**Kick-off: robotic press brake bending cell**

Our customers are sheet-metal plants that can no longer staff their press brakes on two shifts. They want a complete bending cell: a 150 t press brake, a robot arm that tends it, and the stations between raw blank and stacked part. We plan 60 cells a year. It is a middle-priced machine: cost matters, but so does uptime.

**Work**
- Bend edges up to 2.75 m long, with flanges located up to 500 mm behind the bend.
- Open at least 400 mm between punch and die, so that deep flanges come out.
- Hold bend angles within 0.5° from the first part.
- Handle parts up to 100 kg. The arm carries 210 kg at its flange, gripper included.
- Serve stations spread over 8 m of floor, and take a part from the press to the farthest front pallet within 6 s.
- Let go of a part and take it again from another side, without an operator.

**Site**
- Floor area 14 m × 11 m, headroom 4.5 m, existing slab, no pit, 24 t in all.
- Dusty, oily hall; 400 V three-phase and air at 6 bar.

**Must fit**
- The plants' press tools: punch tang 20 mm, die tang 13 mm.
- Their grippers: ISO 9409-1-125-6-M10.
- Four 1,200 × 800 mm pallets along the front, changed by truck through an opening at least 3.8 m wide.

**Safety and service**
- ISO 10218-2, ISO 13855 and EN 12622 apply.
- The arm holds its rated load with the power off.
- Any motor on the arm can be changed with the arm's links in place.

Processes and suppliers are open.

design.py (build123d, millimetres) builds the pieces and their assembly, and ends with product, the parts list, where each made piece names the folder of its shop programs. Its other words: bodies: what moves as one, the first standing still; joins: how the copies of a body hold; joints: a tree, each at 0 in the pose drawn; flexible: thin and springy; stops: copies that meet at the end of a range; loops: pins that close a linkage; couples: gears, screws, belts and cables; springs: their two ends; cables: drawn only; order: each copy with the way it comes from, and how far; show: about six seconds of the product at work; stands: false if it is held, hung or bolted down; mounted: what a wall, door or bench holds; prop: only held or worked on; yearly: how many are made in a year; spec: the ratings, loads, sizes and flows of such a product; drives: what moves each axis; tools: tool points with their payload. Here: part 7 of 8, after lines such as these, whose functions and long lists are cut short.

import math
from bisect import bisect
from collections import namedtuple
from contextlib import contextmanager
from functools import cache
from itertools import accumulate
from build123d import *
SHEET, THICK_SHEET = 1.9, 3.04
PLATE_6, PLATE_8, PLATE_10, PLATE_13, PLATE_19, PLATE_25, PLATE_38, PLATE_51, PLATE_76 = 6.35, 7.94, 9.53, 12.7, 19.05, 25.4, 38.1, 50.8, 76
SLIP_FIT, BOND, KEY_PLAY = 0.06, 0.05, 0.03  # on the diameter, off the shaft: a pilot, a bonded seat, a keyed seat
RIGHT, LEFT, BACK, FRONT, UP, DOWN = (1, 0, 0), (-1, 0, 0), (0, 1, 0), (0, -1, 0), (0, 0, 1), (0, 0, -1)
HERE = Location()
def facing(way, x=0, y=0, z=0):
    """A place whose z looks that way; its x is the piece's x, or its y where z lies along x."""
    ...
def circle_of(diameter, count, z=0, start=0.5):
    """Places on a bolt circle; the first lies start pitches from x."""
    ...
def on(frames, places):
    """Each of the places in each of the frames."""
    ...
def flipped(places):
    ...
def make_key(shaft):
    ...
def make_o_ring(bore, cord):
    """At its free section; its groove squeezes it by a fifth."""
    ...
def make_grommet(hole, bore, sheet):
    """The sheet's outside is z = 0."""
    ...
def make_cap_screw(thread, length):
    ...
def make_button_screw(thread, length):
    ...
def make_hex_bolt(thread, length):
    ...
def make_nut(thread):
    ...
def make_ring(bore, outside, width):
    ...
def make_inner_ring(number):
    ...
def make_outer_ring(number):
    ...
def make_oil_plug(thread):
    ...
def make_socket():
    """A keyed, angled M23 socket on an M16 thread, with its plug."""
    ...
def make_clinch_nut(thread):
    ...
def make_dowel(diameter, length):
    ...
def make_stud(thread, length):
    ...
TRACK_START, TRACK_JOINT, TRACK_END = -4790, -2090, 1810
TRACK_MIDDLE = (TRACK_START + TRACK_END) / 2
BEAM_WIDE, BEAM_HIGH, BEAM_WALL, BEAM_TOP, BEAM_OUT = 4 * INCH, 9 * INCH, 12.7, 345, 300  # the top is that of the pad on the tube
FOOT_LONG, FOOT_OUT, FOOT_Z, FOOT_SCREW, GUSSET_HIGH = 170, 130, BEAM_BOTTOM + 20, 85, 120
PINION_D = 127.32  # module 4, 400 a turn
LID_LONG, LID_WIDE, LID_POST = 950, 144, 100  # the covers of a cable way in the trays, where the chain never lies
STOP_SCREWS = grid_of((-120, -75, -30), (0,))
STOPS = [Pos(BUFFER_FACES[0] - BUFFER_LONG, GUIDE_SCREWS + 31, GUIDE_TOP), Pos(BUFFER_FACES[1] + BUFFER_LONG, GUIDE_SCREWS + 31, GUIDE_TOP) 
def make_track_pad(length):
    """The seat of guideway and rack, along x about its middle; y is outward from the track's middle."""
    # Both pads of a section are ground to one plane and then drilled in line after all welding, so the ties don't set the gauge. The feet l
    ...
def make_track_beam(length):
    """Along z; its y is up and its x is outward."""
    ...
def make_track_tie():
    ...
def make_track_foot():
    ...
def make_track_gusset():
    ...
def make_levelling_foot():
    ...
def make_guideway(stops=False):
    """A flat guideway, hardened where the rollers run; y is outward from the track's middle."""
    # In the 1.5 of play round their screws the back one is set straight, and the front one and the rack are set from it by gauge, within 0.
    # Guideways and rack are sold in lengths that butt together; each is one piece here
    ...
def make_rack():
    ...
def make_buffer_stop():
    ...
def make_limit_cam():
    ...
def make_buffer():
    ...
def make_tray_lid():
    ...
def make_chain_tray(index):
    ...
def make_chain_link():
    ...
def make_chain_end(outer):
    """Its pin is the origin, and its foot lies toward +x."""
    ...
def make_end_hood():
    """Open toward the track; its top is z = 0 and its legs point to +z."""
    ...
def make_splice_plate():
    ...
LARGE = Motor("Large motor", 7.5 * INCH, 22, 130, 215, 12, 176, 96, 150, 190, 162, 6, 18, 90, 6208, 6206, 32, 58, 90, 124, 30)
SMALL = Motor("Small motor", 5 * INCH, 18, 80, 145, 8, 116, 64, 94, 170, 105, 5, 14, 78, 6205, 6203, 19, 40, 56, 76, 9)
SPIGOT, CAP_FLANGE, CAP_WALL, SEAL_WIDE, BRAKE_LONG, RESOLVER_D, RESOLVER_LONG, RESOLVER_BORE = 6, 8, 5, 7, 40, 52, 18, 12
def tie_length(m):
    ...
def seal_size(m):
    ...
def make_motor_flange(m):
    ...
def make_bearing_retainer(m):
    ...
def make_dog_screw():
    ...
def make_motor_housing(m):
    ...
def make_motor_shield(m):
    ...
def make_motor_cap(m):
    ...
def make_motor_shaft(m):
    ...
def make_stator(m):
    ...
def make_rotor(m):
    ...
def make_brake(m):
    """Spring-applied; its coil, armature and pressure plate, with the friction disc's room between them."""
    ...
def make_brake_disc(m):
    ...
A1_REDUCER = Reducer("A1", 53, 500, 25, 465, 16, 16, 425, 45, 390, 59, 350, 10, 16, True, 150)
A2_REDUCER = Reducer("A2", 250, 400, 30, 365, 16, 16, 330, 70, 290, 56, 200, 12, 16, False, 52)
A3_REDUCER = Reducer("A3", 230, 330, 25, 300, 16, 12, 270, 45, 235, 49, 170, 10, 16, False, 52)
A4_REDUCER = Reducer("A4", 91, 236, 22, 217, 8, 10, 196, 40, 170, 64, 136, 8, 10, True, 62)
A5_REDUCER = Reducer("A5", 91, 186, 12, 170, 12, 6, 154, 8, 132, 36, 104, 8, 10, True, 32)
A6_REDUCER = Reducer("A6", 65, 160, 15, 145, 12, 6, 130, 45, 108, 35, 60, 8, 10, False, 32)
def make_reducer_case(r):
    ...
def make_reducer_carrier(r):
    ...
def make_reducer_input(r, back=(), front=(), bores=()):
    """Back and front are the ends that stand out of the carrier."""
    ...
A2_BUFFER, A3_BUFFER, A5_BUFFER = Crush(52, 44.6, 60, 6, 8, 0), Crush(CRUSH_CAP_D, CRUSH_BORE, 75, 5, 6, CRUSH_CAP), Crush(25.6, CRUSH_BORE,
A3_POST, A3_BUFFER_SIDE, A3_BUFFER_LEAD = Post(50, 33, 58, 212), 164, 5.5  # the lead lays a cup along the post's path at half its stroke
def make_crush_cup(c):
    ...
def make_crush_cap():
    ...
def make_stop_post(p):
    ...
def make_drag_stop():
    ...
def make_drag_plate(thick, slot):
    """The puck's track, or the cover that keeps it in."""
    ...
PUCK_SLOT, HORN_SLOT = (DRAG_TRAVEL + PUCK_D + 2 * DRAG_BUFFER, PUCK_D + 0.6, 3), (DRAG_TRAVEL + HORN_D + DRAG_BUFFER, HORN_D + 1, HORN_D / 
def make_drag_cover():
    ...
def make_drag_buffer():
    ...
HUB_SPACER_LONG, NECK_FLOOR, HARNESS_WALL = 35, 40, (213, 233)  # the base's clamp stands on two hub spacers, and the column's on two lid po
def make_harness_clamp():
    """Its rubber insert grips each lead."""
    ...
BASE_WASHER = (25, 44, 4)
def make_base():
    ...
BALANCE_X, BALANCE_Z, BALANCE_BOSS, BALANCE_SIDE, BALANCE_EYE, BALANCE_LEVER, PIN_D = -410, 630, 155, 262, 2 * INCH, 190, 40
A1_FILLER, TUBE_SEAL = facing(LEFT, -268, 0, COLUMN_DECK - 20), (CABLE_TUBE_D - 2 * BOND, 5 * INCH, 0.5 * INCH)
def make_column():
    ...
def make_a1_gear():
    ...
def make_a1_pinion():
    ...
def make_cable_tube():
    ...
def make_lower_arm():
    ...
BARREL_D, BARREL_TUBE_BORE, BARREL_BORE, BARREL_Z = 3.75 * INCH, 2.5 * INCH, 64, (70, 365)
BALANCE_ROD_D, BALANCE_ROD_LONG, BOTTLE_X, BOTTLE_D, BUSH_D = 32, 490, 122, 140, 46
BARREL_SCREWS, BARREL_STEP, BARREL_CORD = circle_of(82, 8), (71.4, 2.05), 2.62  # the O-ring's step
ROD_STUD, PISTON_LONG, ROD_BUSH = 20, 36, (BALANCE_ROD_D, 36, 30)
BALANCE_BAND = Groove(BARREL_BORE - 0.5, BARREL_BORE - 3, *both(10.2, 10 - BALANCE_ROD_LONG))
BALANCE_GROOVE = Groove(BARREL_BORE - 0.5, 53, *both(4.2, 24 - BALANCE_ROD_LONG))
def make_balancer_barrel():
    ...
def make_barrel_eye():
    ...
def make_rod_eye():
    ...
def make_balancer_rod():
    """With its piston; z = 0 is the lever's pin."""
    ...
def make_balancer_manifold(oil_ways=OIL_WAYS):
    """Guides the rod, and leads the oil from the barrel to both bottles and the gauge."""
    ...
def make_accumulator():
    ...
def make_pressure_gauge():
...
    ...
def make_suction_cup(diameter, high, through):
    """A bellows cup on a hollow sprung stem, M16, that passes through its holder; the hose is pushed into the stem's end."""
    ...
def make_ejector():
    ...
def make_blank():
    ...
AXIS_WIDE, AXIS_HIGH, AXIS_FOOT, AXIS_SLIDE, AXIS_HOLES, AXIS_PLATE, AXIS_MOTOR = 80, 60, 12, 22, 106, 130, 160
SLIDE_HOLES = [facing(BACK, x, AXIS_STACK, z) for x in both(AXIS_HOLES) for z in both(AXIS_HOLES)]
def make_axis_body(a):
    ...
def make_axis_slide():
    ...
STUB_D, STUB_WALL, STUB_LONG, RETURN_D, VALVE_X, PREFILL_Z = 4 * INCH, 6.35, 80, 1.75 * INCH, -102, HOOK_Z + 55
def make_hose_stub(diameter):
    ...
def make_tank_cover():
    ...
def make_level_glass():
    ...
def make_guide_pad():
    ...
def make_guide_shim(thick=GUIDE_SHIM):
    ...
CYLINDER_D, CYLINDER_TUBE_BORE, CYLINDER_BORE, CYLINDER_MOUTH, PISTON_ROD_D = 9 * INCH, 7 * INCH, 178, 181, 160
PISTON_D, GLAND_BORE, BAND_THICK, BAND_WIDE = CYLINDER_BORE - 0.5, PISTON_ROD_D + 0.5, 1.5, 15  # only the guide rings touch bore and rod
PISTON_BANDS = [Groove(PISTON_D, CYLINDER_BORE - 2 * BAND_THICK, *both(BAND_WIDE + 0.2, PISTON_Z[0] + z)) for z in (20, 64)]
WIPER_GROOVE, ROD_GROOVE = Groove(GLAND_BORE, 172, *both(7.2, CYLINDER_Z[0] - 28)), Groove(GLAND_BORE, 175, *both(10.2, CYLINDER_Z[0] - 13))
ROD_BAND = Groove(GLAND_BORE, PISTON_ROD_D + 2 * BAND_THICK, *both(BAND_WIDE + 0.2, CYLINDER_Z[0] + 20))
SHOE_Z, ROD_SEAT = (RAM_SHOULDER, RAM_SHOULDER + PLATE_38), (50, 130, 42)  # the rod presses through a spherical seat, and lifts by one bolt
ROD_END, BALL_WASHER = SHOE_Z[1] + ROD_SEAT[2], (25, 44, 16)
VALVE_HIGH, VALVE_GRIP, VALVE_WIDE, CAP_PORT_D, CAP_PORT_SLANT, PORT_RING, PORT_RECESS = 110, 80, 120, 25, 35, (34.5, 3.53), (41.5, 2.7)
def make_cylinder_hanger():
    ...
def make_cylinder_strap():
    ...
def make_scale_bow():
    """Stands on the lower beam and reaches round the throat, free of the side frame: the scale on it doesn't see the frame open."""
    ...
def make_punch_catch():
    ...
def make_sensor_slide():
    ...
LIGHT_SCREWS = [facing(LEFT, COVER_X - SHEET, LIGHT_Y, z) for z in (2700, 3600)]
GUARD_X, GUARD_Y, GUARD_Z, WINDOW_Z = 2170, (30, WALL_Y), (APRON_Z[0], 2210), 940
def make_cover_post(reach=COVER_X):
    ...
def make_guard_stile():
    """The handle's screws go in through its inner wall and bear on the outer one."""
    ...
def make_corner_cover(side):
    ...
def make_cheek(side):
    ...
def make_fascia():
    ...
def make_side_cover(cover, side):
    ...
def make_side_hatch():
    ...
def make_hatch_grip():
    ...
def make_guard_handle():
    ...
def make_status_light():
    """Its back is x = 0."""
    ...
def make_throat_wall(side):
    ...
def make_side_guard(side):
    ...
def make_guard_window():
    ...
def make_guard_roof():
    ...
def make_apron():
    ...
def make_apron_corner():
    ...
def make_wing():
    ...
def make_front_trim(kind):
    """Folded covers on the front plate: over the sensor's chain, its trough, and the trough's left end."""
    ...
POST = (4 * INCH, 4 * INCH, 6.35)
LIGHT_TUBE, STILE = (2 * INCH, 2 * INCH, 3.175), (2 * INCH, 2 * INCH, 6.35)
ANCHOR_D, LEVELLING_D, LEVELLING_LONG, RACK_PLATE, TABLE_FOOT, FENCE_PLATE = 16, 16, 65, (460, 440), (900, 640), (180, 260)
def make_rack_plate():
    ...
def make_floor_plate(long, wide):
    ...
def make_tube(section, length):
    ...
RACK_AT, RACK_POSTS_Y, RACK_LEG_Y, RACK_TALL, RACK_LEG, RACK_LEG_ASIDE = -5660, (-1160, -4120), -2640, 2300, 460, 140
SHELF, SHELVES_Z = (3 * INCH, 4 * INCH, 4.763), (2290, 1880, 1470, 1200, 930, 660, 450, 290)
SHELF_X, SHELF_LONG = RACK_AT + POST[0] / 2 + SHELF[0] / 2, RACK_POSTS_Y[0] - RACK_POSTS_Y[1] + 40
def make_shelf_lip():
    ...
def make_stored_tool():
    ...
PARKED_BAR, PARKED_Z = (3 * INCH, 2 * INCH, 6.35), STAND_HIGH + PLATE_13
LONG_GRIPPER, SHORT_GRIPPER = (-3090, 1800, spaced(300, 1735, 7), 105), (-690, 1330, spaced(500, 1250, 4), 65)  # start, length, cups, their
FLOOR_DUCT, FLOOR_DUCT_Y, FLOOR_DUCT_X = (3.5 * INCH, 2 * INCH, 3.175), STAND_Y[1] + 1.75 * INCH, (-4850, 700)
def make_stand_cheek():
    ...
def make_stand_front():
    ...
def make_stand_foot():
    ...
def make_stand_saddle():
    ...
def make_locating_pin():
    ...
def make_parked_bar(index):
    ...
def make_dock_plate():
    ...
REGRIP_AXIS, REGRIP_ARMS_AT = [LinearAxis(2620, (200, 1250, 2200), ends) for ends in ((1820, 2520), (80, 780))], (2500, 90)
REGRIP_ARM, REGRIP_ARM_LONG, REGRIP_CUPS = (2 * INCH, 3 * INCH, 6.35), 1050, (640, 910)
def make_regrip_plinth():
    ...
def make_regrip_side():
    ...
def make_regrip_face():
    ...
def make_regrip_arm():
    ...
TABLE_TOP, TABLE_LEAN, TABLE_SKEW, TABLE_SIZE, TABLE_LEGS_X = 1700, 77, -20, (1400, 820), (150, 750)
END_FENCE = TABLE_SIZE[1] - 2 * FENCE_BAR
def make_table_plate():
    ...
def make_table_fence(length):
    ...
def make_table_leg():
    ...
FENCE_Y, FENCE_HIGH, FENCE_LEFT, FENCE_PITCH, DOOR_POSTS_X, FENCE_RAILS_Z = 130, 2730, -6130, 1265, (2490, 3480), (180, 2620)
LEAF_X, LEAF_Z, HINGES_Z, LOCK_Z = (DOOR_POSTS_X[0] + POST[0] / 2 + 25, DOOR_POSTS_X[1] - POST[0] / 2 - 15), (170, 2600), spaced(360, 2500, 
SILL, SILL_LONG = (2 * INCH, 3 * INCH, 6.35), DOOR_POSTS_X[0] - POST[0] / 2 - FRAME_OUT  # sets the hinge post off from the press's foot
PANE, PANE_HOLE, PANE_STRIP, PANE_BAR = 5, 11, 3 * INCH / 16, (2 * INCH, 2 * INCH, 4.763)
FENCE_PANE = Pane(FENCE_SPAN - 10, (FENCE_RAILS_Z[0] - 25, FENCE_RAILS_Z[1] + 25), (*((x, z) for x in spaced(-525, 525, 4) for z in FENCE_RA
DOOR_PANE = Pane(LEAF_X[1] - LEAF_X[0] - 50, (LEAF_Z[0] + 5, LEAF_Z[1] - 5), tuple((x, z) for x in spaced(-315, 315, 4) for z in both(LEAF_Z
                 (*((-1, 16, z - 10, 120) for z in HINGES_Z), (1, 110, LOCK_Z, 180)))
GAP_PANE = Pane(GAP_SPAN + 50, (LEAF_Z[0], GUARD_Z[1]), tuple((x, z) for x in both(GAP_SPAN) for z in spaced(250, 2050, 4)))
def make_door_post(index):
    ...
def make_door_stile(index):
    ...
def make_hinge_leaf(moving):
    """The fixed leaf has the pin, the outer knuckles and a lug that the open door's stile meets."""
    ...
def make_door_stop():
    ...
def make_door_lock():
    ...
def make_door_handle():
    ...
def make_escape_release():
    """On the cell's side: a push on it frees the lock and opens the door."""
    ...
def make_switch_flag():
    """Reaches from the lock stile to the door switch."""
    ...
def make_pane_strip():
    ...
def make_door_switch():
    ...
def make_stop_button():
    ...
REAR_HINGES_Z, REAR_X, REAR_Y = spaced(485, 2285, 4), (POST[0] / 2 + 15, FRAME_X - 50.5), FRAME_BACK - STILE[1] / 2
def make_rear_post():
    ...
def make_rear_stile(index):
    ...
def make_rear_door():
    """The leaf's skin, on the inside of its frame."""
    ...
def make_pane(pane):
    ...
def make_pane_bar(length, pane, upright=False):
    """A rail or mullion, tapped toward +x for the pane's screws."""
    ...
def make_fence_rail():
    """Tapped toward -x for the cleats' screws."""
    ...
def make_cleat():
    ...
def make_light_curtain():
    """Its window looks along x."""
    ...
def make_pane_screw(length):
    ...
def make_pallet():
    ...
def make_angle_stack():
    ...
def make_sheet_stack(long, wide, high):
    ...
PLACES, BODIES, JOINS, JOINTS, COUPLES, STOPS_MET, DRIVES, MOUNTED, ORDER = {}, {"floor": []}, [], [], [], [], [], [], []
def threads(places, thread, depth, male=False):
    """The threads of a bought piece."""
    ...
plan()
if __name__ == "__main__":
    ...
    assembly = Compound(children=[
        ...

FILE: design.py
        *[place * make_cheek(1) for place in PLACES["Right cheek"]],  # Right cheek
        *[place * make_side_cover("lower", 1) for place in PLACES["Right lower side cover"]],  # Right lower side cover
        *[place * make_side_cover("upper", 1) for place in PLACES["Right upper side cover"]],  # Right upper side cover
        *[place * make_status_light() for place in PLACES["Status light"]],  # Status light
        *[place * make_side_guard(1) for place in PLACES["Right side guard"]],  # Right side guard
        *[place * make_guard_window() for place in PLACES["Guard window"]],  # Guard window
        *[place * make_guard_roof() for place in PLACES["Guard roof"]],  # Guard roof
        *[place * make_rear_door() for place in PLACES["Rear door"]],  # Rear door
        *[place * make_throat_wall(-1) for place in PLACES["Left throat wall"]],  # Left throat wall
        *[place * make_corner_cover(-1) for place in PLACES["Left corner cover"]],  # Left corner cover
        *[place * make_cheek(-1) for place in PLACES["Left cheek"]],  # Left cheek
        *[place * make_side_cover("lower", -1) for place in PLACES["Left lower side cover"]],  # Left lower side cover
        *[place * make_side_cover("upper", -1) for place in PLACES["Left upper side cover"]],  # Left upper side cover
        *[place * make_side_guard(-1) for place in PLACES["Left side guard"]],  # Left side guard

        *[place * make_fascia() for place in PLACES["Fascia"]],  # Fascia
        *[place * make_front_trim("trough") for place in PLACES["Trough"]],  # Trough
        *[place * make_front_trim("hat") for place in PLACES["Chain cover"]],  # Chain cover
        *[place * make_front_trim("stub") for place in PLACES["Trough end"]],  # Trough end
        *[place * make_wing() for place in PLACES["Wing"]],  # Wing
        *[place * make_apron() for place in PLACES["Apron"]],  # Apron
        *[place * make_apron_corner() for place in PLACES["Apron corner"]],  # Apron corner
        *[place * make_track_beam(TRACK_JOINT - TRACK_START) for place in PLACES["Short track beam"]],  # Short track beam
        *[place * make_track_foot() for place in PLACES["Track foot"]],  # Track foot
        *[place * make_track_gusset() for place in PLACES["Track gusset"]],  # Track gusset
        *[place * make_levelling_foot() for place in PLACES["Levelling foot"]],  # Levelling foot
        *[place * make_nut(24) for place in PLACES["Nut M24"]],  # Nut M24
        *[place * make_track_beam(TRACK_END - TRACK_JOINT) for place in PLACES["Long track beam"]],  # Long track beam
        *[place * make_splice_plate() for place in PLACES["Splice plate"]],  # Splice plate
        *[place * make_track_tie() for place in PLACES["Track tie"]],  # Track tie
        *[place * make_guideway(True) for place in PLACES["Back guideway"]],  # Back guideway
        *[place * make_guideway() for place in PLACES["Front guideway"]],  # Front guideway
        *[place * make_rack() for place in PLACES["Rack"]],  # Rack
        *[place * make_chain_tray(0) for place in PLACES["First tray"]],  # First tray
        *[place * make_chain_tray(1) for place in PLACES["Second tray"]],  # Second tray
        *[place * make_chain_tray(2) for place in PLACES["Third tray"]],  # Third tray
        *[place * make_chain_tray(3) for place in PLACES["Last tray"]],  # Last tray
        *[place * make_carriage_plate() for place in PLACES["Carriage plate"]],  # Carriage plate
        *[place * make_roller_support() for place in PLACES["Roller support"]],  # Roller support
        *[place * make_gearbox_case() for place in PLACES["Gearbox case"]],  # Gearbox case
        *[place * make_gearbox_output() for place in PLACES["Gearbox output"]],  # Gearbox output
        *[place * make_gearbox_input() for place in PLACES["Gearbox input"]],  # Gearbox input
        *[place * make_ring(PINION_BORE, PINION_D, PINION_Z[1] - PINION_Z[0]) for place in PLACES["Track pinion"]],  # Track pinion
        *[place * make_motor_flange(LARGE) for place in PLACES["Large motor flange"]],  # Large motor flange
        *[place * make_ring(*seal_size(LARGE)) for place in PLACES["Large motor seal"]],  # Large motor seal
        *[place * make_motor_shaft(LARGE) for place in PLACES["Large motor shaft"]],  # Large motor shaft
        *[place * make_rotor(LARGE) for place in PLACES["Large motor rotor"]],  # Large motor rotor
        *[place * make_inner_ring(6208) for place in PLACES["Bearing 6208 inner ring"]],  # Bearing 6208 inner ring
        *[place * make_outer_ring(6208) for place in PLACES["Bearing 6208 outer ring"]],  # Bearing 6208 outer ring
        *[place * make_inner_ring(6206) for place in PLACES["Bearing 6206 inner ring"]],  # Bearing 6206 inner ring
        *[place * make_outer_ring(6206) for place in PLACES["Bearing 6206 outer ring"]],  # Bearing 6206 outer ring
        *[place * make_motor_housing(LARGE) for place in PLACES["Large motor housing"]],  # Large motor housing
        *[place * make_stator(LARGE) for place in PLACES["Large motor stator"]],  # Large motor stator
        *[place * make_socket() for place in PLACES["Motor socket"]],  # Motor socket
        *[place * make_motor_shield(LARGE) for place in PLACES["Large motor shield"]],  # Large motor shield
        *[place * make_brake(LARGE) for place in PLACES["Large motor brake"]],  # Large motor brake
        *[place * make_brake_disc(LARGE) for place in PLACES["Large motor brake disc"]],  # Large motor brake disc
        *[place * make_ring(RESOLVER_BORE, 32, RESOLVER_LONG) for place in PLACES["Resolver rotor"]],  # Resolver rotor
        *[place * make_motor_cap(LARGE) for place in PLACES["Large motor cap"]],  # Large motor cap
        *[place * make_ring(33, RESOLVER_D - BOND, RESOLVER_LONG) for place in PLACES["Resolver stator"]],  # Resolver stator
        *[place * make_cap_screw(LARGE.tie, tie_length(LARGE)) for place in PLACES["Large motor tie screw"]],  # Large motor tie screw
        *[place * make_key(LARGE.end) for place in PLACES["Key"]],  # Key
        *[place * make_chain_bracket() for place in PLACES["Chain bracket"]],  # Chain bracket
        *[place * make_cable_duct() for place in PLACES["Cable duct"]],  # Cable duct
        *[place * make_chain_end(True) for place in PLACES["Fixed chain end"]],  # Fixed chain end
        *[place * make_chain_link() for place in PLACES["Chain link"]],  # Chain link
        *[place * make_chain_end(False) for place in PLACES["Moving chain end"]],  # Moving chain end
        *[place * make_buffer_stop() for place in PLACES["Buffer stop"]],  # Buffer stop
        *[place * make_buffer() for place in PLACES["Buffer"]],  # Buffer
        *[place * make_end_hood() for place in PLACES["End hood"]],  # End hood
        *[place * make_base() for place in PLACES["Base"]],  # Base
        *[place * make_reducer_case(A1_REDUCER) for place in PLACES["A1 reducer case"]],  # A1 reducer case
        *[place * make_reducer_carrier(A1_REDUCER) for place in PLACES["A1 reducer carrier"]],  # A1 reducer carrier
        *[place * make_reducer_input(A1_REDUCER, *INPUT_ENDS["A1"]) for place in PLACES["A1 reducer input"]],  # A1 reducer input
        *[place * make_a1_gear() for place in PLACES["A1 gear"]],  # A1 gear
        *[place * make_column() for place in PLACES["Column"]],  # Column
        *[place * make_cable_tube() for place in PLACES["Cable tube"]],  # Cable tube
        *[place * make_a1_pinion() for place in PLACES["A1 pinion"]],  # A1 pinion
        *[place * make_hose_holder() for place in PLACES["Hose holder"]],  # Hose holder
        *[place * make_harness_clamp() for place in PLACES["Harness clamp"]],  # Harness clamp
        *[place * make_reducer_case(A2_REDUCER) for place in PLACES["A2 reducer case"]],  # A2 reducer case
        *[place * make_reducer_carrier(A2_REDUCER) for place in PLACES["A2 reducer carrier"]],  # A2 reducer carrier
        *[place * make_reducer_input(A2_REDUCER, *INPUT_ENDS["A2"]) for place in PLACES["A2 reducer input"]],  # A2 reducer input
        *[place * make_lower_arm() for place in PLACES["Lower arm"]],  # Lower arm
        *[place * make_balancer_barrel() for place in PLACES["Balancer barrel"]],  # Balancer barrel
        *[place * make_barrel_eye() for place in PLACES["Barrel eye"]],  # Barrel eye
        *[place * make_ring(PIN_D, BUSH_D, BALANCE_EYE) for place in PLACES["Pin bush"]],  # Pin bush
        *[place * make_balancer_rod() for place in PLACES["Balancer rod"]],  # Balancer rod
        *[place * make_ring(BALANCE_GROOVE.floor - 1.2, BARREL_BORE + 0.3, 4) for place in PLACES["Balancer piston seal"]],  # Balancer piston seal
        *[place * make_o_ring(BARREL_STEP[0] - 2 * BARREL_CORD, BARREL_CORD) for place in PLACES["Barrel O-ring"]],  # Barrel O-ring
        *[place * make_balancer_manifold() for place in PLACES["Balancer manifold"]],  # Balancer manifold
        *[place * make_ring(BALANCE_ROD_D - 1.2, 45, 8) for place in PLACES["Balancer seal"]],  # Balancer seal
        *[place * make_accumulator() for place in PLACES["Accumulator"]],  # Accumulator
        *[place * make_pressure_gauge() for place in PLACES["Pressure gauge"]],  # Pressure gauge
        *[place * make_bellows() for place in PLACES["Bellows"]],  # Bellows
        *[place * make_stud(ROD_STUD, 50) for place in PLACES["Stud M20x50"]],  # Stud M20x50
        *[place * make_rod_eye() for place in PLACES["Rod eye"]],  # Rod eye
        *[place * make_balancer_pin(COLUMN_PIN, True) for place in PLACES["Column pin"]],  # Column pin
        *[place * make_pin_cap() for place in PLACES["Pin cap"]],  # Pin cap
        *[place * make_balancer_pin(LEVER_PIN, False) for place in PLACES["Lever pin"]],  # Lever pin
        *[place * make_pin_lock() for place in PLACES["Pin lock"]],  # Pin lock
        *[place * make_arm_housing() for place in PLACES["Arm housing"]],  # Arm housing
        *[place * make_reducer_case(A3_REDUCER) for place in PLACES["A3 reducer case"]],  # A3 reducer case
        *[place * make_reducer_carrier(A3_REDUCER) for place in PLACES["A3 reducer carrier"]],  # A3 reducer carrier
        *[place * make_reducer_input(A3_REDUCER, *INPUT_ENDS["A3"]) for place in PLACES["A3 reducer input"]],  # A3 reducer input
        *[place * make_arm_extension() for place in PLACES["Arm extension"]],  # Arm extension
        *[place * make_wrist_fork() for place in PLACES["Wrist fork"]],  # Wrist fork
        *[place * make_inner_ring(6006) for place in PLACES["Bearing 6006 inner ring"]],  # Bearing 6006 inner ring
        *[place * make_outer_ring(6006) for place in PLACES["Bearing 6006 outer ring"]],  # Bearing 6006 outer ring
        *[place * make_reducer_case(A4_REDUCER) for place in PLACES["A4 reducer case"]],  # A4 reducer case
        *[place * make_reducer_carrier(A4_REDUCER) for place in PLACES["A4 reducer carrier"]],  # A4 reducer carrier
        *[place * make_reducer_input(A4_REDUCER, *INPUT_ENDS["A4"]) for place in PLACES["A4 reducer input"]],  # A4 reducer input
        *[place * make_gear_case() for place in PLACES["Gear case"]],  # Gear case
        *[place * make_hose_clamp() for place in PLACES["Hose clamp"]],  # Hose clamp
        *[place * make_hose_guide() for place in PLACES["Hose guide"]],  # Hose guide
        *[place * make_a5_tube() for place in PLACES["A5 tube"]],  # A5 tube
        *[place * make_inner_ring(6806) for place in PLACES["Bearing 6806 inner ring"]],  # Bearing 6806 inner ring
        *[place * make_outer_ring(6806) for place in PLACES["Bearing 6806 outer ring"]],  # Bearing 6806 outer ring
        *[place * make_wrist_gear("A4") for place in PLACES["A4 gear"]],  # A4 gear
        *[place * make_inner_ring(6004) for place in PLACES["Bearing 6004 inner ring"]],  # Bearing 6004 inner ring
        *[place * make_outer_ring(6004) for place in PLACES["Bearing 6004 outer ring"]],  # Bearing 6004 outer ring
        *[place * make_pinion_shaft("A4") for place in PLACES["A4 pinion shaft"]],  # A4 pinion shaft
        *[place * make_wrist_gear("A5") for place in PLACES["A5 gear"]],  # A5 gear
        *[place * make_pinion_shaft("A5") for place in PLACES["A5 pinion shaft"]],  # A5 pinion shaft
        *[place * make_a6_shaft() for place in PLACES["A6 shaft"]],  # A6 shaft
        *[place * make_wrist_gear("A6") for place in PLACES["A6 gear"]],  # A6 gear
        *[place * make_pinion_shaft("A6") for place in PLACES["A6 pinion shaft"]],  # A6 pinion shaft
        *[place * make_inner_ring(6203) for place in PLACES["Bearing 6203 inner ring"]],  # Bearing 6203 inner ring
        *[place * make_outer_ring(6203) for place in PLACES["Bearing 6203 outer ring"]],  # Bearing 6203 outer ring
        *[place * make_bearing_plate() for place in PLACES["Bearing plate"]],  # Bearing plate
        *[place * make_shaft_coupling() for place in PLACES["Shaft coupling"]],  # Shaft coupling
        *[place * make_bevel_gear(28) for place in PLACES["Hollow bevel gear"]],  # Hollow bevel gear
        *[place * make_bevel_gear(18) for place in PLACES["Bevel gear"]],  # Bevel gear
        *[place * make_neck_cap() for place in PLACES["Neck cap"]],  # Neck cap
        *[place * make_inner_ring(6202) for place in PLACES["Bearing 6202 inner ring"]],  # Bearing 6202 inner ring
        *[place * make_outer_ring(6202) for place in PLACES["Bearing 6202 outer ring"]],  # Bearing 6202 outer ring
        *[place * make_swing_housing() for place in PLACES["Swing housing"]],  # Swing housing
        *[place * make_inner_ring(6013) for place in PLACES["Bearing 6013 inner ring"]],  # Bearing 6013 inner ring
        *[place * make_outer_ring(6013) for place in PLACES["Bearing 6013 outer ring"]],  # Bearing 6013 outer ring
        *[place * make_reducer_case(A6_REDUCER) for place in PLACES["A6 reducer case"]],  # A6 reducer case
        *[place * make_reducer_carrier(A6_REDUCER) for place in PLACES["A6 reducer carrier"]],  # A6 reducer carrier
        *[place * make_reducer_input(A6_REDUCER, *INPUT_ENDS["A6"]) for place in PLACES["A6 reducer input"]],  # A6 reducer input
        *[place * make_tool_flange() for place in PLACES["Tool flange"]],  # Tool flange
        *[place * make_bevel_sleeve() for place in PLACES["Bevel sleeve"]],  # Bevel sleeve
        *[place * make_cross_shaft() for place in PLACES["Cross shaft"]],  # Cross shaft
        *[place * make_pulley() for place in PLACES["Pulley"]],  # Pulley
        *[place * make_reducer_case(A5_REDUCER) for place in PLACES["A5 reducer case"]],  # A5 reducer case
        *[place * make_reducer_carrier(A5_REDUCER) for place in PLACES["A5 reducer carrier"]],  # A5 reducer carrier
        *[place * make_reducer_input(A5_REDUCER, *INPUT_ENDS["A5"]) for place in PLACES["A5 reducer input"]],  # A5 reducer input
        *[place * make_belt("A5") for place in PLACES["A5 belt"]],  # A5 belt
        *[place * make_idler() for place in PLACES["Belt idler"]],  # Belt idler
        *[place * make_wrist_cover() for place in PLACES["Wrist cover"]],  # Wrist cover
        *[place * make_belt("A6") for place in PLACES["A6 belt"]],  # A6 belt
        *[place * make_drive_shaft() for place in PLACES["Drive shaft"]],  # Drive shaft
        *[place * make_motor_flange(SMALL) for place in PLACES["Small motor flange"]],  # Small motor flange
        *[place * make_ring(*seal_size(SMALL)) for place in PLACES["Small motor seal"]],  # Small motor seal
        *[place * make_motor_shaft(SMALL) for place in PLACES["Small motor shaft"]],  # Small motor shaft
        *[place * make_rotor(SMALL) for place in PLACES["Small motor rotor"]],  # Small motor rotor
        *[place * make_inner_ring(6205) for place in PLACES["Bearing 6205 inner ring"]],  # Bearing 6205 inner ring
        *[place * make_outer_ring(6205) for place in PLACES["Bearing 6205 outer ring"]],  # Bearing 6205 outer ring
        *[place * make_motor_housing(SMALL) for place in PLACES["Small motor housing"]],  # Small motor housing
        *[place * make_stator(SMALL) for place in PLACES["Small motor stator"]],  # Small motor stator
        *[place * make_motor_shield(SMALL) for place in PLACES["Small motor shield"]],  # Small motor shield
        *[place * make_brake(SMALL) for place in PLACES["Small motor brake"]],  # Small motor brake
        *[place * make_brake_disc(SMALL) for place in PLACES["Small motor brake disc"]],  # Small motor brake disc
        *[place * make_motor_cap(SMALL) for place in PLACES["Small motor cap"]],  # Small motor cap
        *[place * make_cap_screw(SMALL.tie, tie_length(SMALL)) for place in PLACES["Small motor tie screw"]],  # Small motor tie screw
        *[place * make_casing_floor(VALVE_BOX) for place in PLACES["Valve box floor"]],  # Valve box floor
        *[place * make_clinch_nut(5) for place in PLACES["Clinch nut M5"]],  # Clinch nut M5
        *[place * make_valve_terminal() for place in PLACES["Valve terminal"]],  # Valve terminal
        *[place * make_casing_lid(VALVE_BOX) for place in PLACES["Valve box lid"]],  # Valve box lid
        *[place * make_grommet(PORT_D, HOSE_D + 1, SHEET) for place in PLACES["Hose grommet"]],  # Hose grommet
        *[place * make_spacer(6, HUB_SPACER_LONG, 10) for place in PLACES["Hub spacer"]],  # Hub spacer
        *[place * make_hub_cover(HUB_FLOORS["Shoulder"][1]) for place in PLACES["Shoulder cover"]],  # Shoulder cover
        *[place * make_hub_cover(HUB_FLOORS["Elbow"][1]) for place in PLACES["Elbow cover"]],  # Elbow cover
        *[place * make_casing_floor(ARM_BOX) for place in PLACES["Arm box floor"]],  # Arm box floor
        *[place * make_casing_lid(ARM_BOX) for place in PLACES["Arm box lid"]],  # Arm box lid
        *[place * make_arm_box_side() for place in PLACES["Arm box side"]],  # Arm box side
        *[place * make_connector_box() for place in PLACES["Connector box"]],  # Connector box
        *[place * make_connector_lid() for place in PLACES["Connector lid"]],  # Connector lid
        *[place * make_grommet(40, 32, THICK_SHEET) for place in PLACES["Cable grommet"]],  # Cable grommet
        *[place * make_heavy_plug() for place in PLACES["Heavy plug"]],  # Heavy plug
        *[place * make_spacer(3, 10, 5.5) for place in PLACES["Board spacer"]],  # Board spacer
        *[place * make_resolver_board() for place in PLACES["Resolver board"]],  # Resolver board
        *[place * make_connector_hood() for place in PLACES["Connector hood"]],  # Connector hood
        *[place * make_dowel(10, 20) for place in PLACES["Dowel"]],  # Dowel
        *[place * make_changer_head() for place in PLACES["Changer head"]],  # Changer head
        *[place * make_swivel_ring() for place in PLACES["Swivel ring"]],  # Swivel ring
        *[place * make_torque_arm() for place in PLACES["Torque arm"]],  # Torque arm
        *[place * make_changer_plate() for place in PLACES["Changer plate"]],  # Changer plate
        *[place * make_gripper_plate() for place in PLACES["Gripper plate"]],  # Gripper plate
        *[place * make_suction_cup(55, CUP_HIGH, PLATE_10) for place in PLACES["Gripper cup"]],  # Gripper cup
        *[place * make_nut(16) for place in PLACES["Nut M16"]],  # Nut M16
        *[place * make_ejector() for place in PLACES["Ejector"]],  # Ejector
        *[place * make_blank() for place in PLACES["Blank"]],  # Blank
        *[place * make_rack_plate() for place in PLACES["Rack plate"]],  # Rack plate
        *[place * make_tube(POST, RACK_TALL - PLATE_13) for place in PLACES["Rack post"]],  # Rack post
        *[place * make_tube(POST, RACK_LEG - PLATE_13) for place in PLACES["Rack leg"]],  # Rack leg
        *[place * make_tube(SHELF, SHELF_LONG) for place in PLACES["Shelf"]],  # Shelf
        *[place * make_stored_tool() for place in PLACES["Stored tool"]],  # Stored tool
        *[place * make_tube(FLOOR_DUCT, FLOOR_DUCT_X[1] - FLOOR_DUCT_X[0]) for place in PLACES["Floor duct"]],  # Floor duct
        *[place * make_stand_cheek() for place in PLACES["Stand cheek"]],  # Stand cheek
        *[place * make_stand_front() for place in PLACES["Stand front"]],  # Stand front
        *[place * make_stand_saddle() for place in PLACES["Stand saddle"]],  # Stand saddle
        *[place * make_parked_bar(0) for place in PLACES["Long gripper bar"]],  # Long gripper bar
        *[place * make_dock_plate() for place in PLACES["Dock plate"]],  # Dock plate
        *[place * make_suction_cup(LONG_GRIPPER[3], 80, PARKED_BAR[0]) for place in PLACES["Long gripper cup"]],  # Long gripper cup
        *[place * make_parked_bar(1) for place in PLACES["Short gripper bar"]],  # Short gripper bar
        *[place * make_suction_cup(SHORT_GRIPPER[3], 80, PARKED_BAR[0]) for place in PLACES["Short gripper cup"]],  # Short gripper cup
        *[place * make_regrip_plinth() for place in PLACES["Regrip plinth"]],  # Regrip plinth
        *[place * make_regrip_side() for place in PLACES["Regrip side"]],  # Regrip side
        *[place * make_regrip_face() for place in PLACES["Regrip face"]],  # Regrip face
        *[place * make_axis_body(REGRIP_AXIS[0]) for place in PLACES["Lower regrip axis body"]],  # Lower regrip axis body
        *[place * make_axis_slide() for place in PLACES["Lower regrip axis slide"]],  # Lower regrip axis slide
        *[place * make_regrip_arm() for place in PLACES["Regrip arm"]],  # Regrip arm
        *[place * make_suction_cup(120, 80, REGRIP_ARM[0]) for place in PLACES["Regrip cup"]],  # Regrip cup
        *[place * make_axis_body(REGRIP_AXIS[1]) for place in PLACES["Upper regrip axis body"]],  # Upper regrip axis body
        *[place * make_axis_slide() for place in PLACES["Upper regrip axis slide"]],  # Upper regrip axis slide
        *[place * make_floor_plate(*TABLE_FOOT) for place in PLACES["Table foot"]],  # Table foot
        *[place * make_table_leg() for place in PLACES["Table leg"]],  # Table leg
        *[place * make_table_plate() for place in PLACES["Table plate"]],  # Table plate
        *[place * make_table_fence(TABLE_SIZE[0]) for place in PLACES["Table fence"]],  # Table fence
        *[place * make_floor_plate(*FENCE_PLATE) for place in PLACES["Fence plate"]],  # Fence plate
        *[place * make_tube(POST, FENCE_HIGH - PLATE_13) for place in PLACES["Fence post"]],  # Fence post
        *[place * make_fence_rail() for place in PLACES["Fence rail"]],  # Fence rail
        *[place * make_pane_bar(FENCE_RAILS_Z[1] - FENCE_RAILS_Z[0] - PANE_BAR[1], FENCE_PANE, True) for place in PLACES["Mullion"]],  # Mullion
        *[place * make_pane(FENCE_PANE) for place in PLACES["Fence pane"]],  # Fence pane
        *[place * make_cleat() for place in PLACES["Fence cleat"]],  # Fence cleat
        *[place * make_light_curtain() for place in PLACES["Light curtain"]],  # Light curtain
        *[place * make_door_post(0) for place in PLACES["Hinge post"]],  # Hinge post
        *[place * make_door_post(1) for place in PLACES["Lock post"]],  # Lock post
        *[place * make_tube(POST, DOOR_POSTS_X[1] - DOOR_POSTS_X[0] - POST[0]) for place in PLACES["Lintel"]],  # Lintel
        *[place * make_door_stop() for place in PLACES["Door stop"]],  # Door stop
        *[place * make_door_stile(0) for place in PLACES["Hinge stile"]],  # Hinge stile
        *[place * make_door_stile(1) for place in PLACES["Lock stile"]],  # Lock stile
        *[place * make_pane_bar(LEAF_X[1] - LEAF_X[0] - 2 * STILE[0], DOOR_PANE) for place in PLACES["Door rail"]],  # Door rail
        *[place * make_pane(DOOR_PANE) for place in PLACES["Door pane"]],  # Door pane
        *[place * make_hinge_leaf(False) for place in PLACES["Hinge fixed leaf"]],  # Hinge fixed leaf
        *[place * make_hinge_leaf(True) for place in PLACES["Hinge moving leaf"]],  # Hinge moving leaf
        *[place * make_door_lock() for place in PLACES["Door lock"]],  # Door lock
        *[place * make_door_handle() for place in PLACES["Door handle"]],  # Door handle
        *[place * make_stop_button() for place in PLACES["Stop button"]],  # Stop button
        *[place * make_pallet() for place in PLACES["Pallet"]],  # Pallet
        *[place * make_sheet_stack(740, 1100, 30) for place in PLACES["Blank stack"]],  # Blank stack
        *[place * make_angle_stack() for place in PLACES["Part stack"]],  # Part stack
        *[place * make_sheet_stack(320, 1150, 120) for place in PLACES["Strip stack"]],  # Strip stack
        *[place * make_oil_plug(14) for place in PLACES["Drain plug"]],  # Drain plug
        *[place * make_hose_stub(RETURN_D) for place in PLACES["Return stub"]],  # Return stub
        *[place * make_tank_cover() for place in PLACES["Tank cover"]],  # Tank cover
        *[place * make_level_glass() for place in PLACES["Level glass"]],  # Level glass
        *[place * make_hex_bolt(12, 36) for place in PLACES["Banjo bolt"]],  # Banjo bolt
        *[place * make_guide_pad() for place in PLACES["Guide pad"]],  # Guide pad
        *[place * make_cylinder_strap() for place in PLACES["Cylinder strap"]],  # Cylinder strap
        *[place * make_scale_bow() for place in PLACES["Scale bow"]],  # Scale bow
        *[place * make_ring(PISTON_BANDS[0].floor, CYLINDER_BORE - 0.08, BAND_WIDE) for place in PLACES["Piston guide ring"]],  # Piston guide ring
        *[place * make_ring(PISTON_ROD_D, ROD_BAND.floor, BAND_WIDE) for place in PLACES["Rod guide ring"]],  # Rod guide ring
        *[place * make_ring(PISTON_ROD_D - 0.7, WIPER_GROOVE.floor + 1.4, 7) for place in PLACES["Rod wiper"]],  # Rod wiper
        *[place * make_ring(*ROD_SEAT) for place in PLACES["Rod seat"]],  # Rod seat
        *[place * make_ring(*BALL_WASHER) for place in PLACES["Ball washer"]],  # Ball washer
        *[place * make_sensor_slide() for place in PLACES["Sensor slide"]],  # Sensor slide
        *[place * make_rear_stile(0) for place in PLACES["Rear hinge stile"]],  # Rear hinge stile
        *[place * make_rear_stile(1) for place in PLACES["Rear lock stile"]],  # Rear lock stile
        *[place * make_tube(LIGHT_TUBE, REAR_X[1] - REAR_X[0] - 2 * STILE[0]) for place in PLACES["Rear door rail"]],  # Rear door rail
        *[place * make_rear_post() for place in PLACES["Rear post"]],  # Rear post
        *[place * make_track_pad(TRACK_JOINT - TRACK_START) for place in PLACES["Short track pad"]],  # Short track pad
        *[place * make_track_pad(TRACK_END - TRACK_JOINT) for place in PLACES["Long track pad"]],  # Long track pad
        *[place * make_dowel(12, 40) for place in PLACES["Guideway dowel"]],  # Guideway dowel
        *[place * make_limit_cam() for place in PLACES["Limit cam"]],  # Limit cam
        *[place * make_limit_switch() for place in PLACES["Track sensor"]],  # Track sensor
        *[place * make_table_fence(END_FENCE) for place in PLACES["End fence"]],  # End fence
        *[place * make_shelf_lip() for place in PLACES["Shelf lip"]],  # Shelf lip
        *[place * make_parking_block() for place in PLACES["Parking block"]],  # Parking block
        *[place * make_locating_pin() for place in PLACES["Locating pin"]],  # Locating pin
        *[place * make_pane(GAP_PANE) for place in PLACES["Gap pane"]],  # Gap pane
        *[place * make_pane_screw(18) for place in PLACES["Pane screw"]],  # Pane screw
        *[place * make_dog_screw() for place in PLACES["Stator screw"]],  # Stator screw
        *[place * make_bearing_retainer(LARGE) for place in PLACES["Large motor retainer"]],  # Large motor retainer
        *[place * make_bearing_retainer(SMALL) for place in PLACES["Small motor retainer"]],  # Small motor retainer

        *[place * make_ring(BALANCE_BAND.floor, BARREL_BORE - 0.06, 10) for place in PLACES["Balancer guide ring"]],  # Balancer guide ring
        *[place * make_ring(*ROD_BUSH) for place in PLACES["Rod bush"]],  # Rod bush
        *[place * make_pressure_switch() for place in PLACES["Pressure switch"]],  # Pressure switch
        *[place * make_fill_valve() for place in PLACES["Fill valve"]],  # Fill valve
        *[place * make_ring(*SHAFT_SEAL) for place in PLACES["Shaft seal"]],  # Shaft seal
        *[place * make_flat_ring(*NECK_WASHER) for place in PLACES["Neck washer"]],  # Neck washer
        *[place * make_ring(*SPACERS["Bevel spacer"]) for place in PLACES["Bevel spacer"]],  # Bevel spacer
        *[place * make_ring(*SPACERS["Tube spacer"]) for place in PLACES["Tube spacer"]],  # Tube spacer
        *[place * make_dowel(6, 16) for place in PLACES["Flange dowel"]],  # Flange dowel
        *[place * make_ring(*TUBE_SEAL) for place in PLACES["Tube seal"]],  # Tube seal
        *[place * make_motor_terminals() for place in PLACES["Motor terminals"]],  # Motor terminals
        *[place * make_clinch_nut(8) for place in PLACES["Clinch nut M8"]],  # Clinch nut M8
        *[place * make_stop_post(A3_POST) for place in PLACES["Elbow stop post"]],  # Elbow stop post
        *[place * make_drag_stop() for place in PLACES["Drag stop"]],  # Drag stop
        *[place * make_drag_plate(PLATE_19, PUCK_SLOT) for place in PLACES["Drag track"]],  # Drag track
        *[place * make_drag_cover() for place in PLACES["Drag cover"]],  # Drag cover
        *[place * make_drag_buffer() for place in PLACES["Drag buffer"]],  # Drag buffer
        *[place * make_crush_cup(A3_BUFFER) for place in PLACES["Elbow stop sleeve"]],  # Elbow stop sleeve
        *[place * make_crush_cup(A5_BUFFER) for place in PLACES["Wrist buffer"]],  # Wrist buffer
        *[place * make_crush_cap() for place in PLACES["Buffer cap"]],  # Buffer cap
        *[place * make_side_hatch() for place in PLACES["Side hatch"]],  # Side hatch
        *[place * make_guard_handle() for place in PLACES["Guard handle"]],  # Guard handle
        *[place * make_hatch_grip() for place in PLACES["Hatch grip"]],  # Hatch grip
        *[place * make_stand_foot() for place in PLACES["Stand foot"]],  # Stand foot
        *[place * make_door_switch() for place in PLACES["Door switch"]],  # Door switch
        *[place * make_tube(SILL, SILL_LONG) for place in PLACES["Floor bar"]],  # Floor bar
        *[place * make_spacer(6, LID_POST, 10) for place in PLACES["Lid post"]],  # Lid post
        *[place * make_tray_lid() for place in PLACES["Tray lid"]],  # Tray lid
        *[place * make_button_screw(4, 10) for place in PLACES["Button screw M4x10"]],  # Button screw M4x10
        *[place * make_button_screw(5, 16) for place in PLACES["Button screw M5x16"]],  # Button screw M5x16
        *[place * make_button_screw(6, 8) for place in PLACES["Button screw M6x8"]],  # Button screw M6x8
        *[place * make_button_screw(6, 12) for place in PLACES["Button screw M6x12"]],  # Button screw M6x12
        *[place * make_button_screw(6, 16) for place in PLACES["Button screw M6x16"]],  # Button screw M6x16
        *[place * make_button_screw(8, 16) for place in PLACES["Button screw M8x16"]],  # Button screw M8x16
        *[place * make_button_screw(10, 30) for place in PLACES["Button screw M10x30"]],  # Button screw M10x30
        *[place * make_cap_screw(3, 6) for place in PLACES["Cap screw M3x6"]],  # Cap screw M3x6
        *[place * make_cap_screw(4, 50) for place in PLACES["Cap screw M4x50"]],  # Cap screw M4x50
        *[place * make_cap_screw(6, 20) for place in PLACES["Cap screw M6x20"]],  # Cap screw M6x20
        *[place * make_cap_screw(6, 25) for place in PLACES["Cap screw M6x25"]],  # Cap screw M6x25
        *[place * make_cap_screw(6, 30) for place in PLACES["Cap screw M6x30"]],  # Cap screw M6x30
        *[place * make_cap_screw(6, 50) for place in PLACES["Cap screw M6x50"]],  # Cap screw M6x50
        *[place * make_cap_screw(8, 20) for place in PLACES["Cap screw M8x20"]],  # Cap screw M8x20
        *[place * make_cap_screw(8, 30) for place in PLACES["Cap screw M8x30"]],  # Cap screw M8x30
        *[place * make_cap_screw(8, 40) for place in PLACES["Cap screw M8x40"]],  # Cap screw M8x40
        *[place * make_cap_screw(10, 25) for place in PLACES["Cap screw M10x25"]],  # Cap screw M10x25
        *[place * make_cap_screw(10, 35) for place in PLACES["Cap screw M10x35"]],  # Cap screw M10x35
        *[place * make_cap_screw(10, 50) for place in PLACES["Cap screw M10x50"]],  # Cap screw M10x50
        *[place * make_cap_screw(10, 110) for place in PLACES["Cap screw M10x110"]],  # Cap screw M10x110
        *[place * make_cap_screw(10, 200) for place in PLACES["Cap screw M10x200"]],  # Cap screw M10x200
        *[place * make_cap_screw(12, 40) for place in PLACES["Cap screw M12x40"]],  # Cap screw M12x40
        *[place * make_cap_screw(12, 50) for place in PLACES["Cap screw M12x50"]],  # Cap screw M12x50
        *[place * make_cap_screw(12, 90) for place in PLACES["Cap screw M12x90"]],  # Cap screw M12x90
        *[place * make_cap_screw(16, 40) for place in PLACES["Cap screw M16x40"]],  # Cap screw M16x40
        *[place * make_cap_screw(16, 65) for place in PLACES["Cap screw M16x65"]],  # Cap screw M16x65
        *[place * make_cap_screw(16, 110) for place in PLACES["Cap screw M16x110"]],  # Cap screw M16x110
        *[place * make_cap_screw(20, 80) for place in PLACES["Cap screw M20x80"]],  # Cap screw M20x80
        *[place * make_hex_bolt(24, 70) for place in PLACES["Hex bolt M24x70"]],  # Hex bolt M24x70
        *[place * make_hex_bolt(24, 130) for place in PLACES["Hex bolt M24x130"]],  # Hex bolt M24x130
        *[place * make_cylinder_hanger() for place in PLACES["Cylinder hanger"]],  # Cylinder hanger
        *[place * make_o_ring(*PORT_RING) for place in PLACES["Port O-ring"]],  # Port O-ring
        *[place * make_guide_shim() for place in PLACES["Guide shim"]],  # Guide shim
        *[place * make_punch_catch() for place in PLACES["Punch catch"]],  # Punch catch
        *[place * make_crush_cup(A2_BUFFER) for place in PLACES["Shoulder buffer"]],  # Shoulder buffer
        *[place * make_ring(*CROSS_SEAL) for place in PLACES["Cross shaft seal"]],  # Cross shaft seal
        *[place * make_ring(*SWING_SEAL) for place in PLACES["Swing seal"]],  # Swing seal
        *[place * make_ring(*SPACERS["Shaft spacer"]) for place in PLACES["Shaft spacer"]],  # Shaft spacer
        *[place * make_wave_spring() for place in PLACES["Wave spring"]],  # Wave spring
        *[place * make_cover_post(GUARD_X) for place in PLACES["Guard arm"]],  # Guard arm
        *[place * make_guard_stile() for place in PLACES["Guard stile"]],  # Guard stile
        *[place * make_pane_strip() for place in PLACES["Pane strip"]],  # Pane strip
        *[place * make_escape_release() for place in PLACES["Escape release"]],  # Escape release
        *[place * make_switch_flag() for place in PLACES["Switch flag"]],  # Switch flag
        *[place * make_ring(*BASE_WASHER) for place in PLACES["Base washer"]],  # Base washer
    ])

WHITE, GREY, DARK_GREY, BLACK = "#e4e4e2 paint", "#77777b paint", "#55555c paint", "#1c1c1e paint"
CHANGER = "pneumatic swivel tool changer 300 kg, with a rotary joint for 4 air ways and slip rings for 24 V and signals"
SCREW_STANDARDS = {"Cap screw": "ISO4762", "Button screw": "ISO7380", "Hex bolt": "ISO4017"}

product = {
    "name": "Robotic press brake",
    "yearly": 60,
    # Cap screws are of class 12.9 and the stud of 8.8; those on the arm, the carriage and the ram are set with thread locker, and those in the tank with sealant.
    # Housings, covers and lids of the arm are sealed with liquid gasket, which is not drawn
    "pieces": {
        "Frame foot": {"folder": "frame_foot", "material": "structural steel S355", "finish": DARK_GREY},
        "Side frame": {"folder": "side_frame", "material": "structural steel S355", "finish": DARK_GREY},
        "Frame tie": {"folder": "frame_tie", "material": "mild steel S235", "finish": DARK_GREY},
        "Junction box": {"bought": "terminal box 400 V 63 A with air bulkhead", "finish": "#d6d6d2 paint", "material": "steel", "grams": 2800},
        "Earth lug": {"bought": "ring terminal M8, 16 mm2, with toothed washer", "finish": "zinc steel", "material": "copper", "grams": 3},
        "Oil tank": {"folder": "oil_tank", "material": "mild steel S235", "finish": DARK_GREY},
        "Prefill stub": {"folder": "prefill_stub", "material": "mild steel S235", "finish": DARK_GREY},
        "Lower beam": {"folder": "lower_beam", "material": "structural steel S355", "finish": DARK_GREY},
        "Front plate": {"folder": "front_plate", "material": "structural steel S355", "finish": DARK_GREY},
        "Pump set": {"bought": "hydraulic pump set 400 V 15 kW, variable pump 80 l/min 315 bar, with suction cock and strainer, return filter, relief valve and clamping valves", "finish": BLACK, "material": "steel", "grams": 160000},
        "Breather": {"bought": "filler breather with strainer and flange gasket, 700 l/min", "finish": BLACK, "material": "steel", "grams": 600},
        "Cylinder barrel": {"folder": "cylinder_barrel", "material": "structural steel S355", "finish": DARK_GREY},
        "Cylinder cap": {"folder": "cylinder_cap", "material": "structural steel S355", "finish": DARK_GREY},
        "Cylinder collar": {"folder": "cylinder_collar", "material": "structural steel S355", "finish": DARK_GREY},
        "Port elbow": {"bought": "hydraulic elbow, taper thread M22 x 1.5, for pipe 16", "finish": "zinc steel", "material": "steel", "grams": 170, "threads": threads(Pos(Z=6), 22, 22, True)},
        "Piston rod": {"folder": "piston_rod", "material": "steel C45", "finish": "chrome"},
        "Piston seal": {"bought": "piston seal 178 x 163 x 10", "finish": "black rubber", "material": "TPU", "grams": 60},
        "Cylinder gland": {"folder": "cylinder_gland", "material": "alloy steel 42CrMo4", "finish": "steel"},
        "Rod seal": {"bought": "rod seal 160 x 175 x 10", "finish": "black rubber", "material": "TPU", "grams": 55},
        "Gland O-ring": {"bought": "O-ring 175 x 3.53", "finish": "black rubber", "material": "rubber NBR", "grams": 7},
        "Guide rail": {"bought": "roller guide size 45, 840 long", "finish": "steel", "material": "steel", "grams": 8700},
        "Guide block": {"bought": "roller guide size 45, 840 long", "finish": "steel", "material": "steel", "grams": 3200},
        "Valve block": {"bought": "proportional valve block with prefill and holding valves, 24 V", "finish": "steel", "material": "steel", "grams": 24000},
        "Ram": {"folder": "ram", "material": "structural steel S355", "finish": DARK_GREY},
        "Rod shoe": {"folder": "rod_shoe", "material": "structural steel S355", "finish": DARK_GREY},
        "Ram end": {"folder": "ram_end", "material": "structural steel S355", "finish": DARK_GREY},
        "Glass scale": {"bought": "sealed glass scale 520 mm, 5 V", "finish": "aluminium", "material": "aluminium", "grams": 1300},
        "Scale head": {"bought": "sealed glass scale 520 mm, 5 V", "finish": "black plastic", "material": "aluminium", "grams": 350},
        "Depth axis body": {"bought": "ball screw axis with braked servomotor 400 V 750 W, stroke 600", "finish": "aluminium", "material": "aluminium", "grams": 14000},
        "Depth axis slide": {"bought": "ball screw axis with braked servomotor 400 V 750 W, stroke 600", "finish": "aluminium", "material": "aluminium", "grams": 1600, "threads": threads(SLIDE_HOLES, 8, AXIS_SLIDE)},
        "Gauge beam": {"folder": "gauge_beam", "material": "mild steel S235", "finish": GREY},
        "Slide plate": {"folder": "slide_plate", "material": "mild steel S235", "finish": GREY},
        "Sideways axis body": {"bought": "twin-slide ball screw axis with two braked servomotors 400 V 750 W, stroke 1840", "finish": "aluminium", "material": "aluminium", "grams": 36000},
        "Sideways axis slide": {"bought": "twin-slide ball screw axis with two braked servomotors 400 V 750 W, stroke 1840", "finish": "aluminium", "material": "aluminium", "grams": 1600, "threads": threads(SLIDE_HOLES, 8, AXIS_SLIDE)},
        "Height axis body": {"bought": "ball screw axis with braked servomotor 400 V 750 W, stroke 200", "finish": "aluminium", "material": "aluminium", "grams": 12000},
        "Height axis slide": {"bought": "ball screw axis with braked servomotor 400 V 750 W, stroke 200", "finish": "aluminium", "material": "aluminium", "grams": 1600, "threads": threads(SLIDE_HOLES, 8, AXIS_SLIDE)},
        "Gauge finger": {"folder": "gauge_finger", "material": "mild steel S235", "finish": GREY},
        "Upper clamp": {"bought": "hydraulic punch clamp 3100, tang 20", "finish": "blackened steel", "material": "steel", "grams": 195000},
        "Lower clamp": {"bought": "hydraulic die clamp with crowning 3100, tang 13", "finish": "steel", "material": "steel", "grams": 170000},
        "Die": {"bought": "press brake die V16, 250 long", "finish": "steel", "material": "steel", "grams": 8000},
        "Punch": {"bought": "press brake punch R1, 250 long, with sprung push-button safety catch", "finish": "steel", "material": "steel", "grams": 12000},
        "Laser guard": {"bought": "laser guard head on its holder, 24 V", "finish": "#3a3a3e paint", "material": "aluminium", "grams": 9000},
        "Angle sensor": {"bought": "laser angle sensor on its holder, 24 V", "finish": "#3a3a3e paint", "material": "aluminium", "grams": 6000},
        "Sensor rail": {"bought": "toothed belt axis with braked servomotor 48 V 100 W, stroke 3440", "finish": "aluminium", "material": "aluminium", "grams": 13000},
        "Front panel": {"folder": "front_panel", "material": "steel DC01", "finish": WHITE},
        "Clinch nut M6": {"bought": "CLINCH M6"},
        "Edge bar": {"folder": "edge_bar", "material": "mild steel S235", "finish": "#d8202c paint"},
        "Cover post": {"folder": "cover_post", "material": "mild steel S235", "finish": DARK_GREY},
        "Right throat wall": {"folder": "right_throat_wall", "material": "steel DC01", "finish": WHITE},
        "Right corner cover": {"folder": "right_corner_cover", "material": "steel DC01", "finish": WHITE},
        "Right cheek": {"folder": "right_cheek", "material": "steel DC01", "finish": WHITE},
        "Right lower side cover": {"folder": "right_lower_side_cover", "material": "steel DC01", "finish": WHITE},
        "Right upper side cover": {"folder": "right_upper_side_cover", "material": "steel DC01", "finish": WHITE},
        "Status light": {"bought": "LED status strip 24 V 12 W", "finish": "#d8202c plastic", "material": "PC", "grams": 1500, "threads": threads([facing(LEFT, 0, 0, place.position.Z) for place in LIGHT_SCREWS], 6, 14)},
        "Right side guard": {"folder": "right_side_guard", "material": "steel DC01", "finish": WHITE},
        "Guard window": {"folder": "guard_window", "material": "PC", "finish": "#3d4a5c plastic"},
        "Guard roof": {"folder": "guard_roof", "material": "steel DC01", "finish": WHITE},
        "Rear door": {"folder": "rear_door", "material": "steel DC01", "finish": WHITE},
        "Left throat wall": {"folder": "left_throat_wall", "material": "steel DC01", "finish": WHITE},
        "Left corner cover": {"folder": "left_corner_cover", "material": "steel DC01", "finish": WHITE},
        "Left cheek": {"folder": "left_cheek", "material": "steel DC01", "finish": WHITE},
        "Left lower side cover": {"folder": "left_lower_side_cover", "material": "steel DC01", "finish": WHITE},
        "Left upper side cover": {"folder": "left_upper_side_cover", "material": "steel DC01", "finish": WHITE},
        "Left side guard": {"folder": "left_side_guard", "material": "steel DC01", "finish": WHITE},
        "Fascia": {"folder": "fascia", "material": "acrylic", "finish": "#08080a plastic"},
        "Trough": {"folder": "trough", "material": "steel DC01", "finish": DARK_GREY},
        "Chain cover": {"folder": "chain_cover", "material": "steel DC01", "finish": GREY},
        "Trough end": {"folder": "trough_end", "material": "steel DC01", "finish": WHITE},
        "Wing": {"folder": "wing", "material": "steel DC01", "finish": WHITE},
        "Apron": {"folder": "apron", "material": "steel DC01", "finish": WHITE},
        "Apron corner": {"folder": "apron_corner", "material": "steel DC01", "finish": WHITE},
        "Short track beam": {"folder": "short_track_beam", "material": "mild steel S235", "finish": GREY},
        "Track foot": {"folder": "track_foot", "material": "mild steel S235", "finish": GREY},
        "Track gusset": {"folder": "track_gusset", "material": "mild steel S235", "finish": GREY},
        "Levelling foot": {"bought": "anchored levelling foot M24", "finish": "zinc steel", "material": "steel", "grams": 2200, "threads": threads(Pos(Z=FOOT_Z + 60), 24, FOOT_Z + 30, True)},
        "Nut M24": {"bought": "ISO4032 M24"},
        "Long track beam": {"folder": "long_track_beam", "material": "mild steel S235", "finish": GREY},
        "Splice plate": {"folder": "splice_plate", "material": "mild steel S235", "finish": GREY},
        "Track tie": {"folder": "track_tie", "material": "mild steel S235", "finish": GREY},
        "Back guideway": {"bought": "hardened flat guideway 85 x 35, tapped for stops", "finish": "steel", "material": "steel", "grams": 142000, "threads": threads(on(Pos(-TRACK_MIDDLE, 0, -BEAM_TOP), on(STOPS, STOP_SCREWS)), 12, 22)},
        "Front guideway": {"bought": "hardened flat guideway 85 x 35", "finish": "steel", "material": "steel", "grams": 142000},
        "Rack": {"bought": "helical rack and pinion set, module 4", "finish": "steel", "material": "steel", "grams": 69000},
        "First tray": {"folder": "first_tray", "material": "galvanised steel DX51D", "finish": "zinc steel"},
        "Second tray": {"folder": "second_tray", "material": "galvanised steel DX51D", "finish": "zinc steel"},
        "Third tray": {"folder": "third_tray", "material": "galvanised steel DX51D", "finish": "zinc steel"},
        "Last tray": {"folder": "last_tray", "material": "galvanised steel DX51D", "finish": "zinc steel"},
        "Carriage plate": {"folder": "carriage_plate", "material": "structural steel S355", "finish": GREY},
        "Roller support": {"bought": "roller support with three pairs of cam rollers NUKRE 62 on eccentrics", "finish": "#3a3a3e paint", "material": "steel", "grams": 21000},
        "Gearbox case": {"bought": "right-angle planetary gearbox 16:1", "finish": BLACK, "material": "steel", "grams": 38000, "threads": threads(on(TRACK_MOTOR, flipped(circle_of(LARGE.bolts, 4))), 12, 22)},
        "Gearbox output": {"bought": "right-angle planetary gearbox 16:1", "finish": "steel", "material": "steel", "grams": 7000},
        "Gearbox input": {"bought": "right-angle planetary gearbox 16:1", "finish": "steel", "material": "steel", "grams": 1400},
        "Track pinion": {"bought": "helical rack and pinion set, module 4", "finish": "steel", "material": "steel", "grams": 2900},
        "Large motor flange": {"folder": "large_motor_flange", "material": "aluminium 6061-T6", "finish": BLACK},
        "Large motor seal": {"bought": "lip seal 38 x 68 x 7", "finish": "black rubber", "material": "rubber NBR", "grams": 25},
        "Large motor shaft": {"folder": "large_motor_shaft", "material": "steel C45", "finish": "steel"},
        "Large motor rotor": {"bought": "frameless servomotor 400 V 6 kW at 3000 rpm, 30 Nm at stall, 65 Nm peak, to 5000 rpm", "finish": "steel", "material": "steel", "grams": 3600},
        "Bearing 6208 inner ring": {"bought": "ball bearing 6208", "finish": "steel", "material": "steel", "grams": 130},
        "Bearing 6208 outer ring": {"bought": "ball bearing 6208", "finish": "steel", "material": "steel", "grams": 240},
        "Bearing 6206 inner ring": {"bought": "ball bearing 6206", "finish": "steel", "material": "steel", "grams": 70},
        "Bearing 6206 outer ring": {"bought": "ball bearing 6206", "finish": "steel", "material": "steel", "grams": 130},
        "Large motor housing": {"folder": "large_motor_housing", "material": "aluminium 6063-T6", "finish": BLACK},
        "Large motor stator": {"bought": "frameless servomotor 400 V 6 kW at 3000 rpm, 30 Nm at stall, 65 Nm peak, to 5000 rpm", "finish": "copper", "material": "steel", "grams": 9500},
        "Motor socket": {"bought": "angled M23 socket with plug", "finish": "nickel", "material": "zinc", "grams": 130, "threads": threads(HERE, 16, 8, True)},
        "Large motor shield": {"folder": "large_motor_shield", "material": "aluminium 6061-T6", "finish": BLACK},
        "Large motor brake": {"bought": "spring-applied brake 24 V 60 Nm", "finish": "blackened steel", "material": "steel", "grams": 3100},
        "Large motor brake disc": {"bought": "spring-applied brake 24 V 60 Nm", "finish": "steel", "material": "steel", "grams": 400},
        "Resolver rotor": {"bought": "frameless resolver size 21", "finish": "steel", "material": "steel", "grams": 80},
        "Large motor cap": {"folder": "large_motor_cap", "material": "aluminium 6061-T6", "finish": BLACK},
        "Resolver stator": {"bought": "frameless resolver size 21", "finish": "copper", "material": "steel", "grams": 140},
        "Large motor tie screw": {"bought": "motor tie screw M6 x 225", "finish": "blackened steel", "material": "steel", "threads": threads(HERE, LARGE.tie, tie_length(LARGE), True)},
        "Key": {"bought": "parallel key DIN 6885 A 10 x 8 x 45", "finish": "steel", "material": "steel", "grams": 27},
        "Chain bracket": {"folder": "chain_bracket", "material": "mild steel S235", "finish": GREY},
        "Cable duct": {"folder": "cable_duct", "material": "steel DC01", "finish": GREY},
        "Fixed chain end": {"bought": "energy chain 330 x 70, pitch 96", "finish": "black plastic", "material": "PA6-GF30"},
        "Chain link": {"bought": "energy chain 330 x 70, pitch 96", "finish": "black plastic", "material": "PA6-GF30"},
        "Moving chain end": {"bought": "energy chain 330 x 70, pitch 96", "finish": "black plastic", "material": "PA6-GF30"},
        "Buffer stop": {"folder": "buffer_stop", "material": "mild steel S235", "finish": "#3a3a3e paint"},
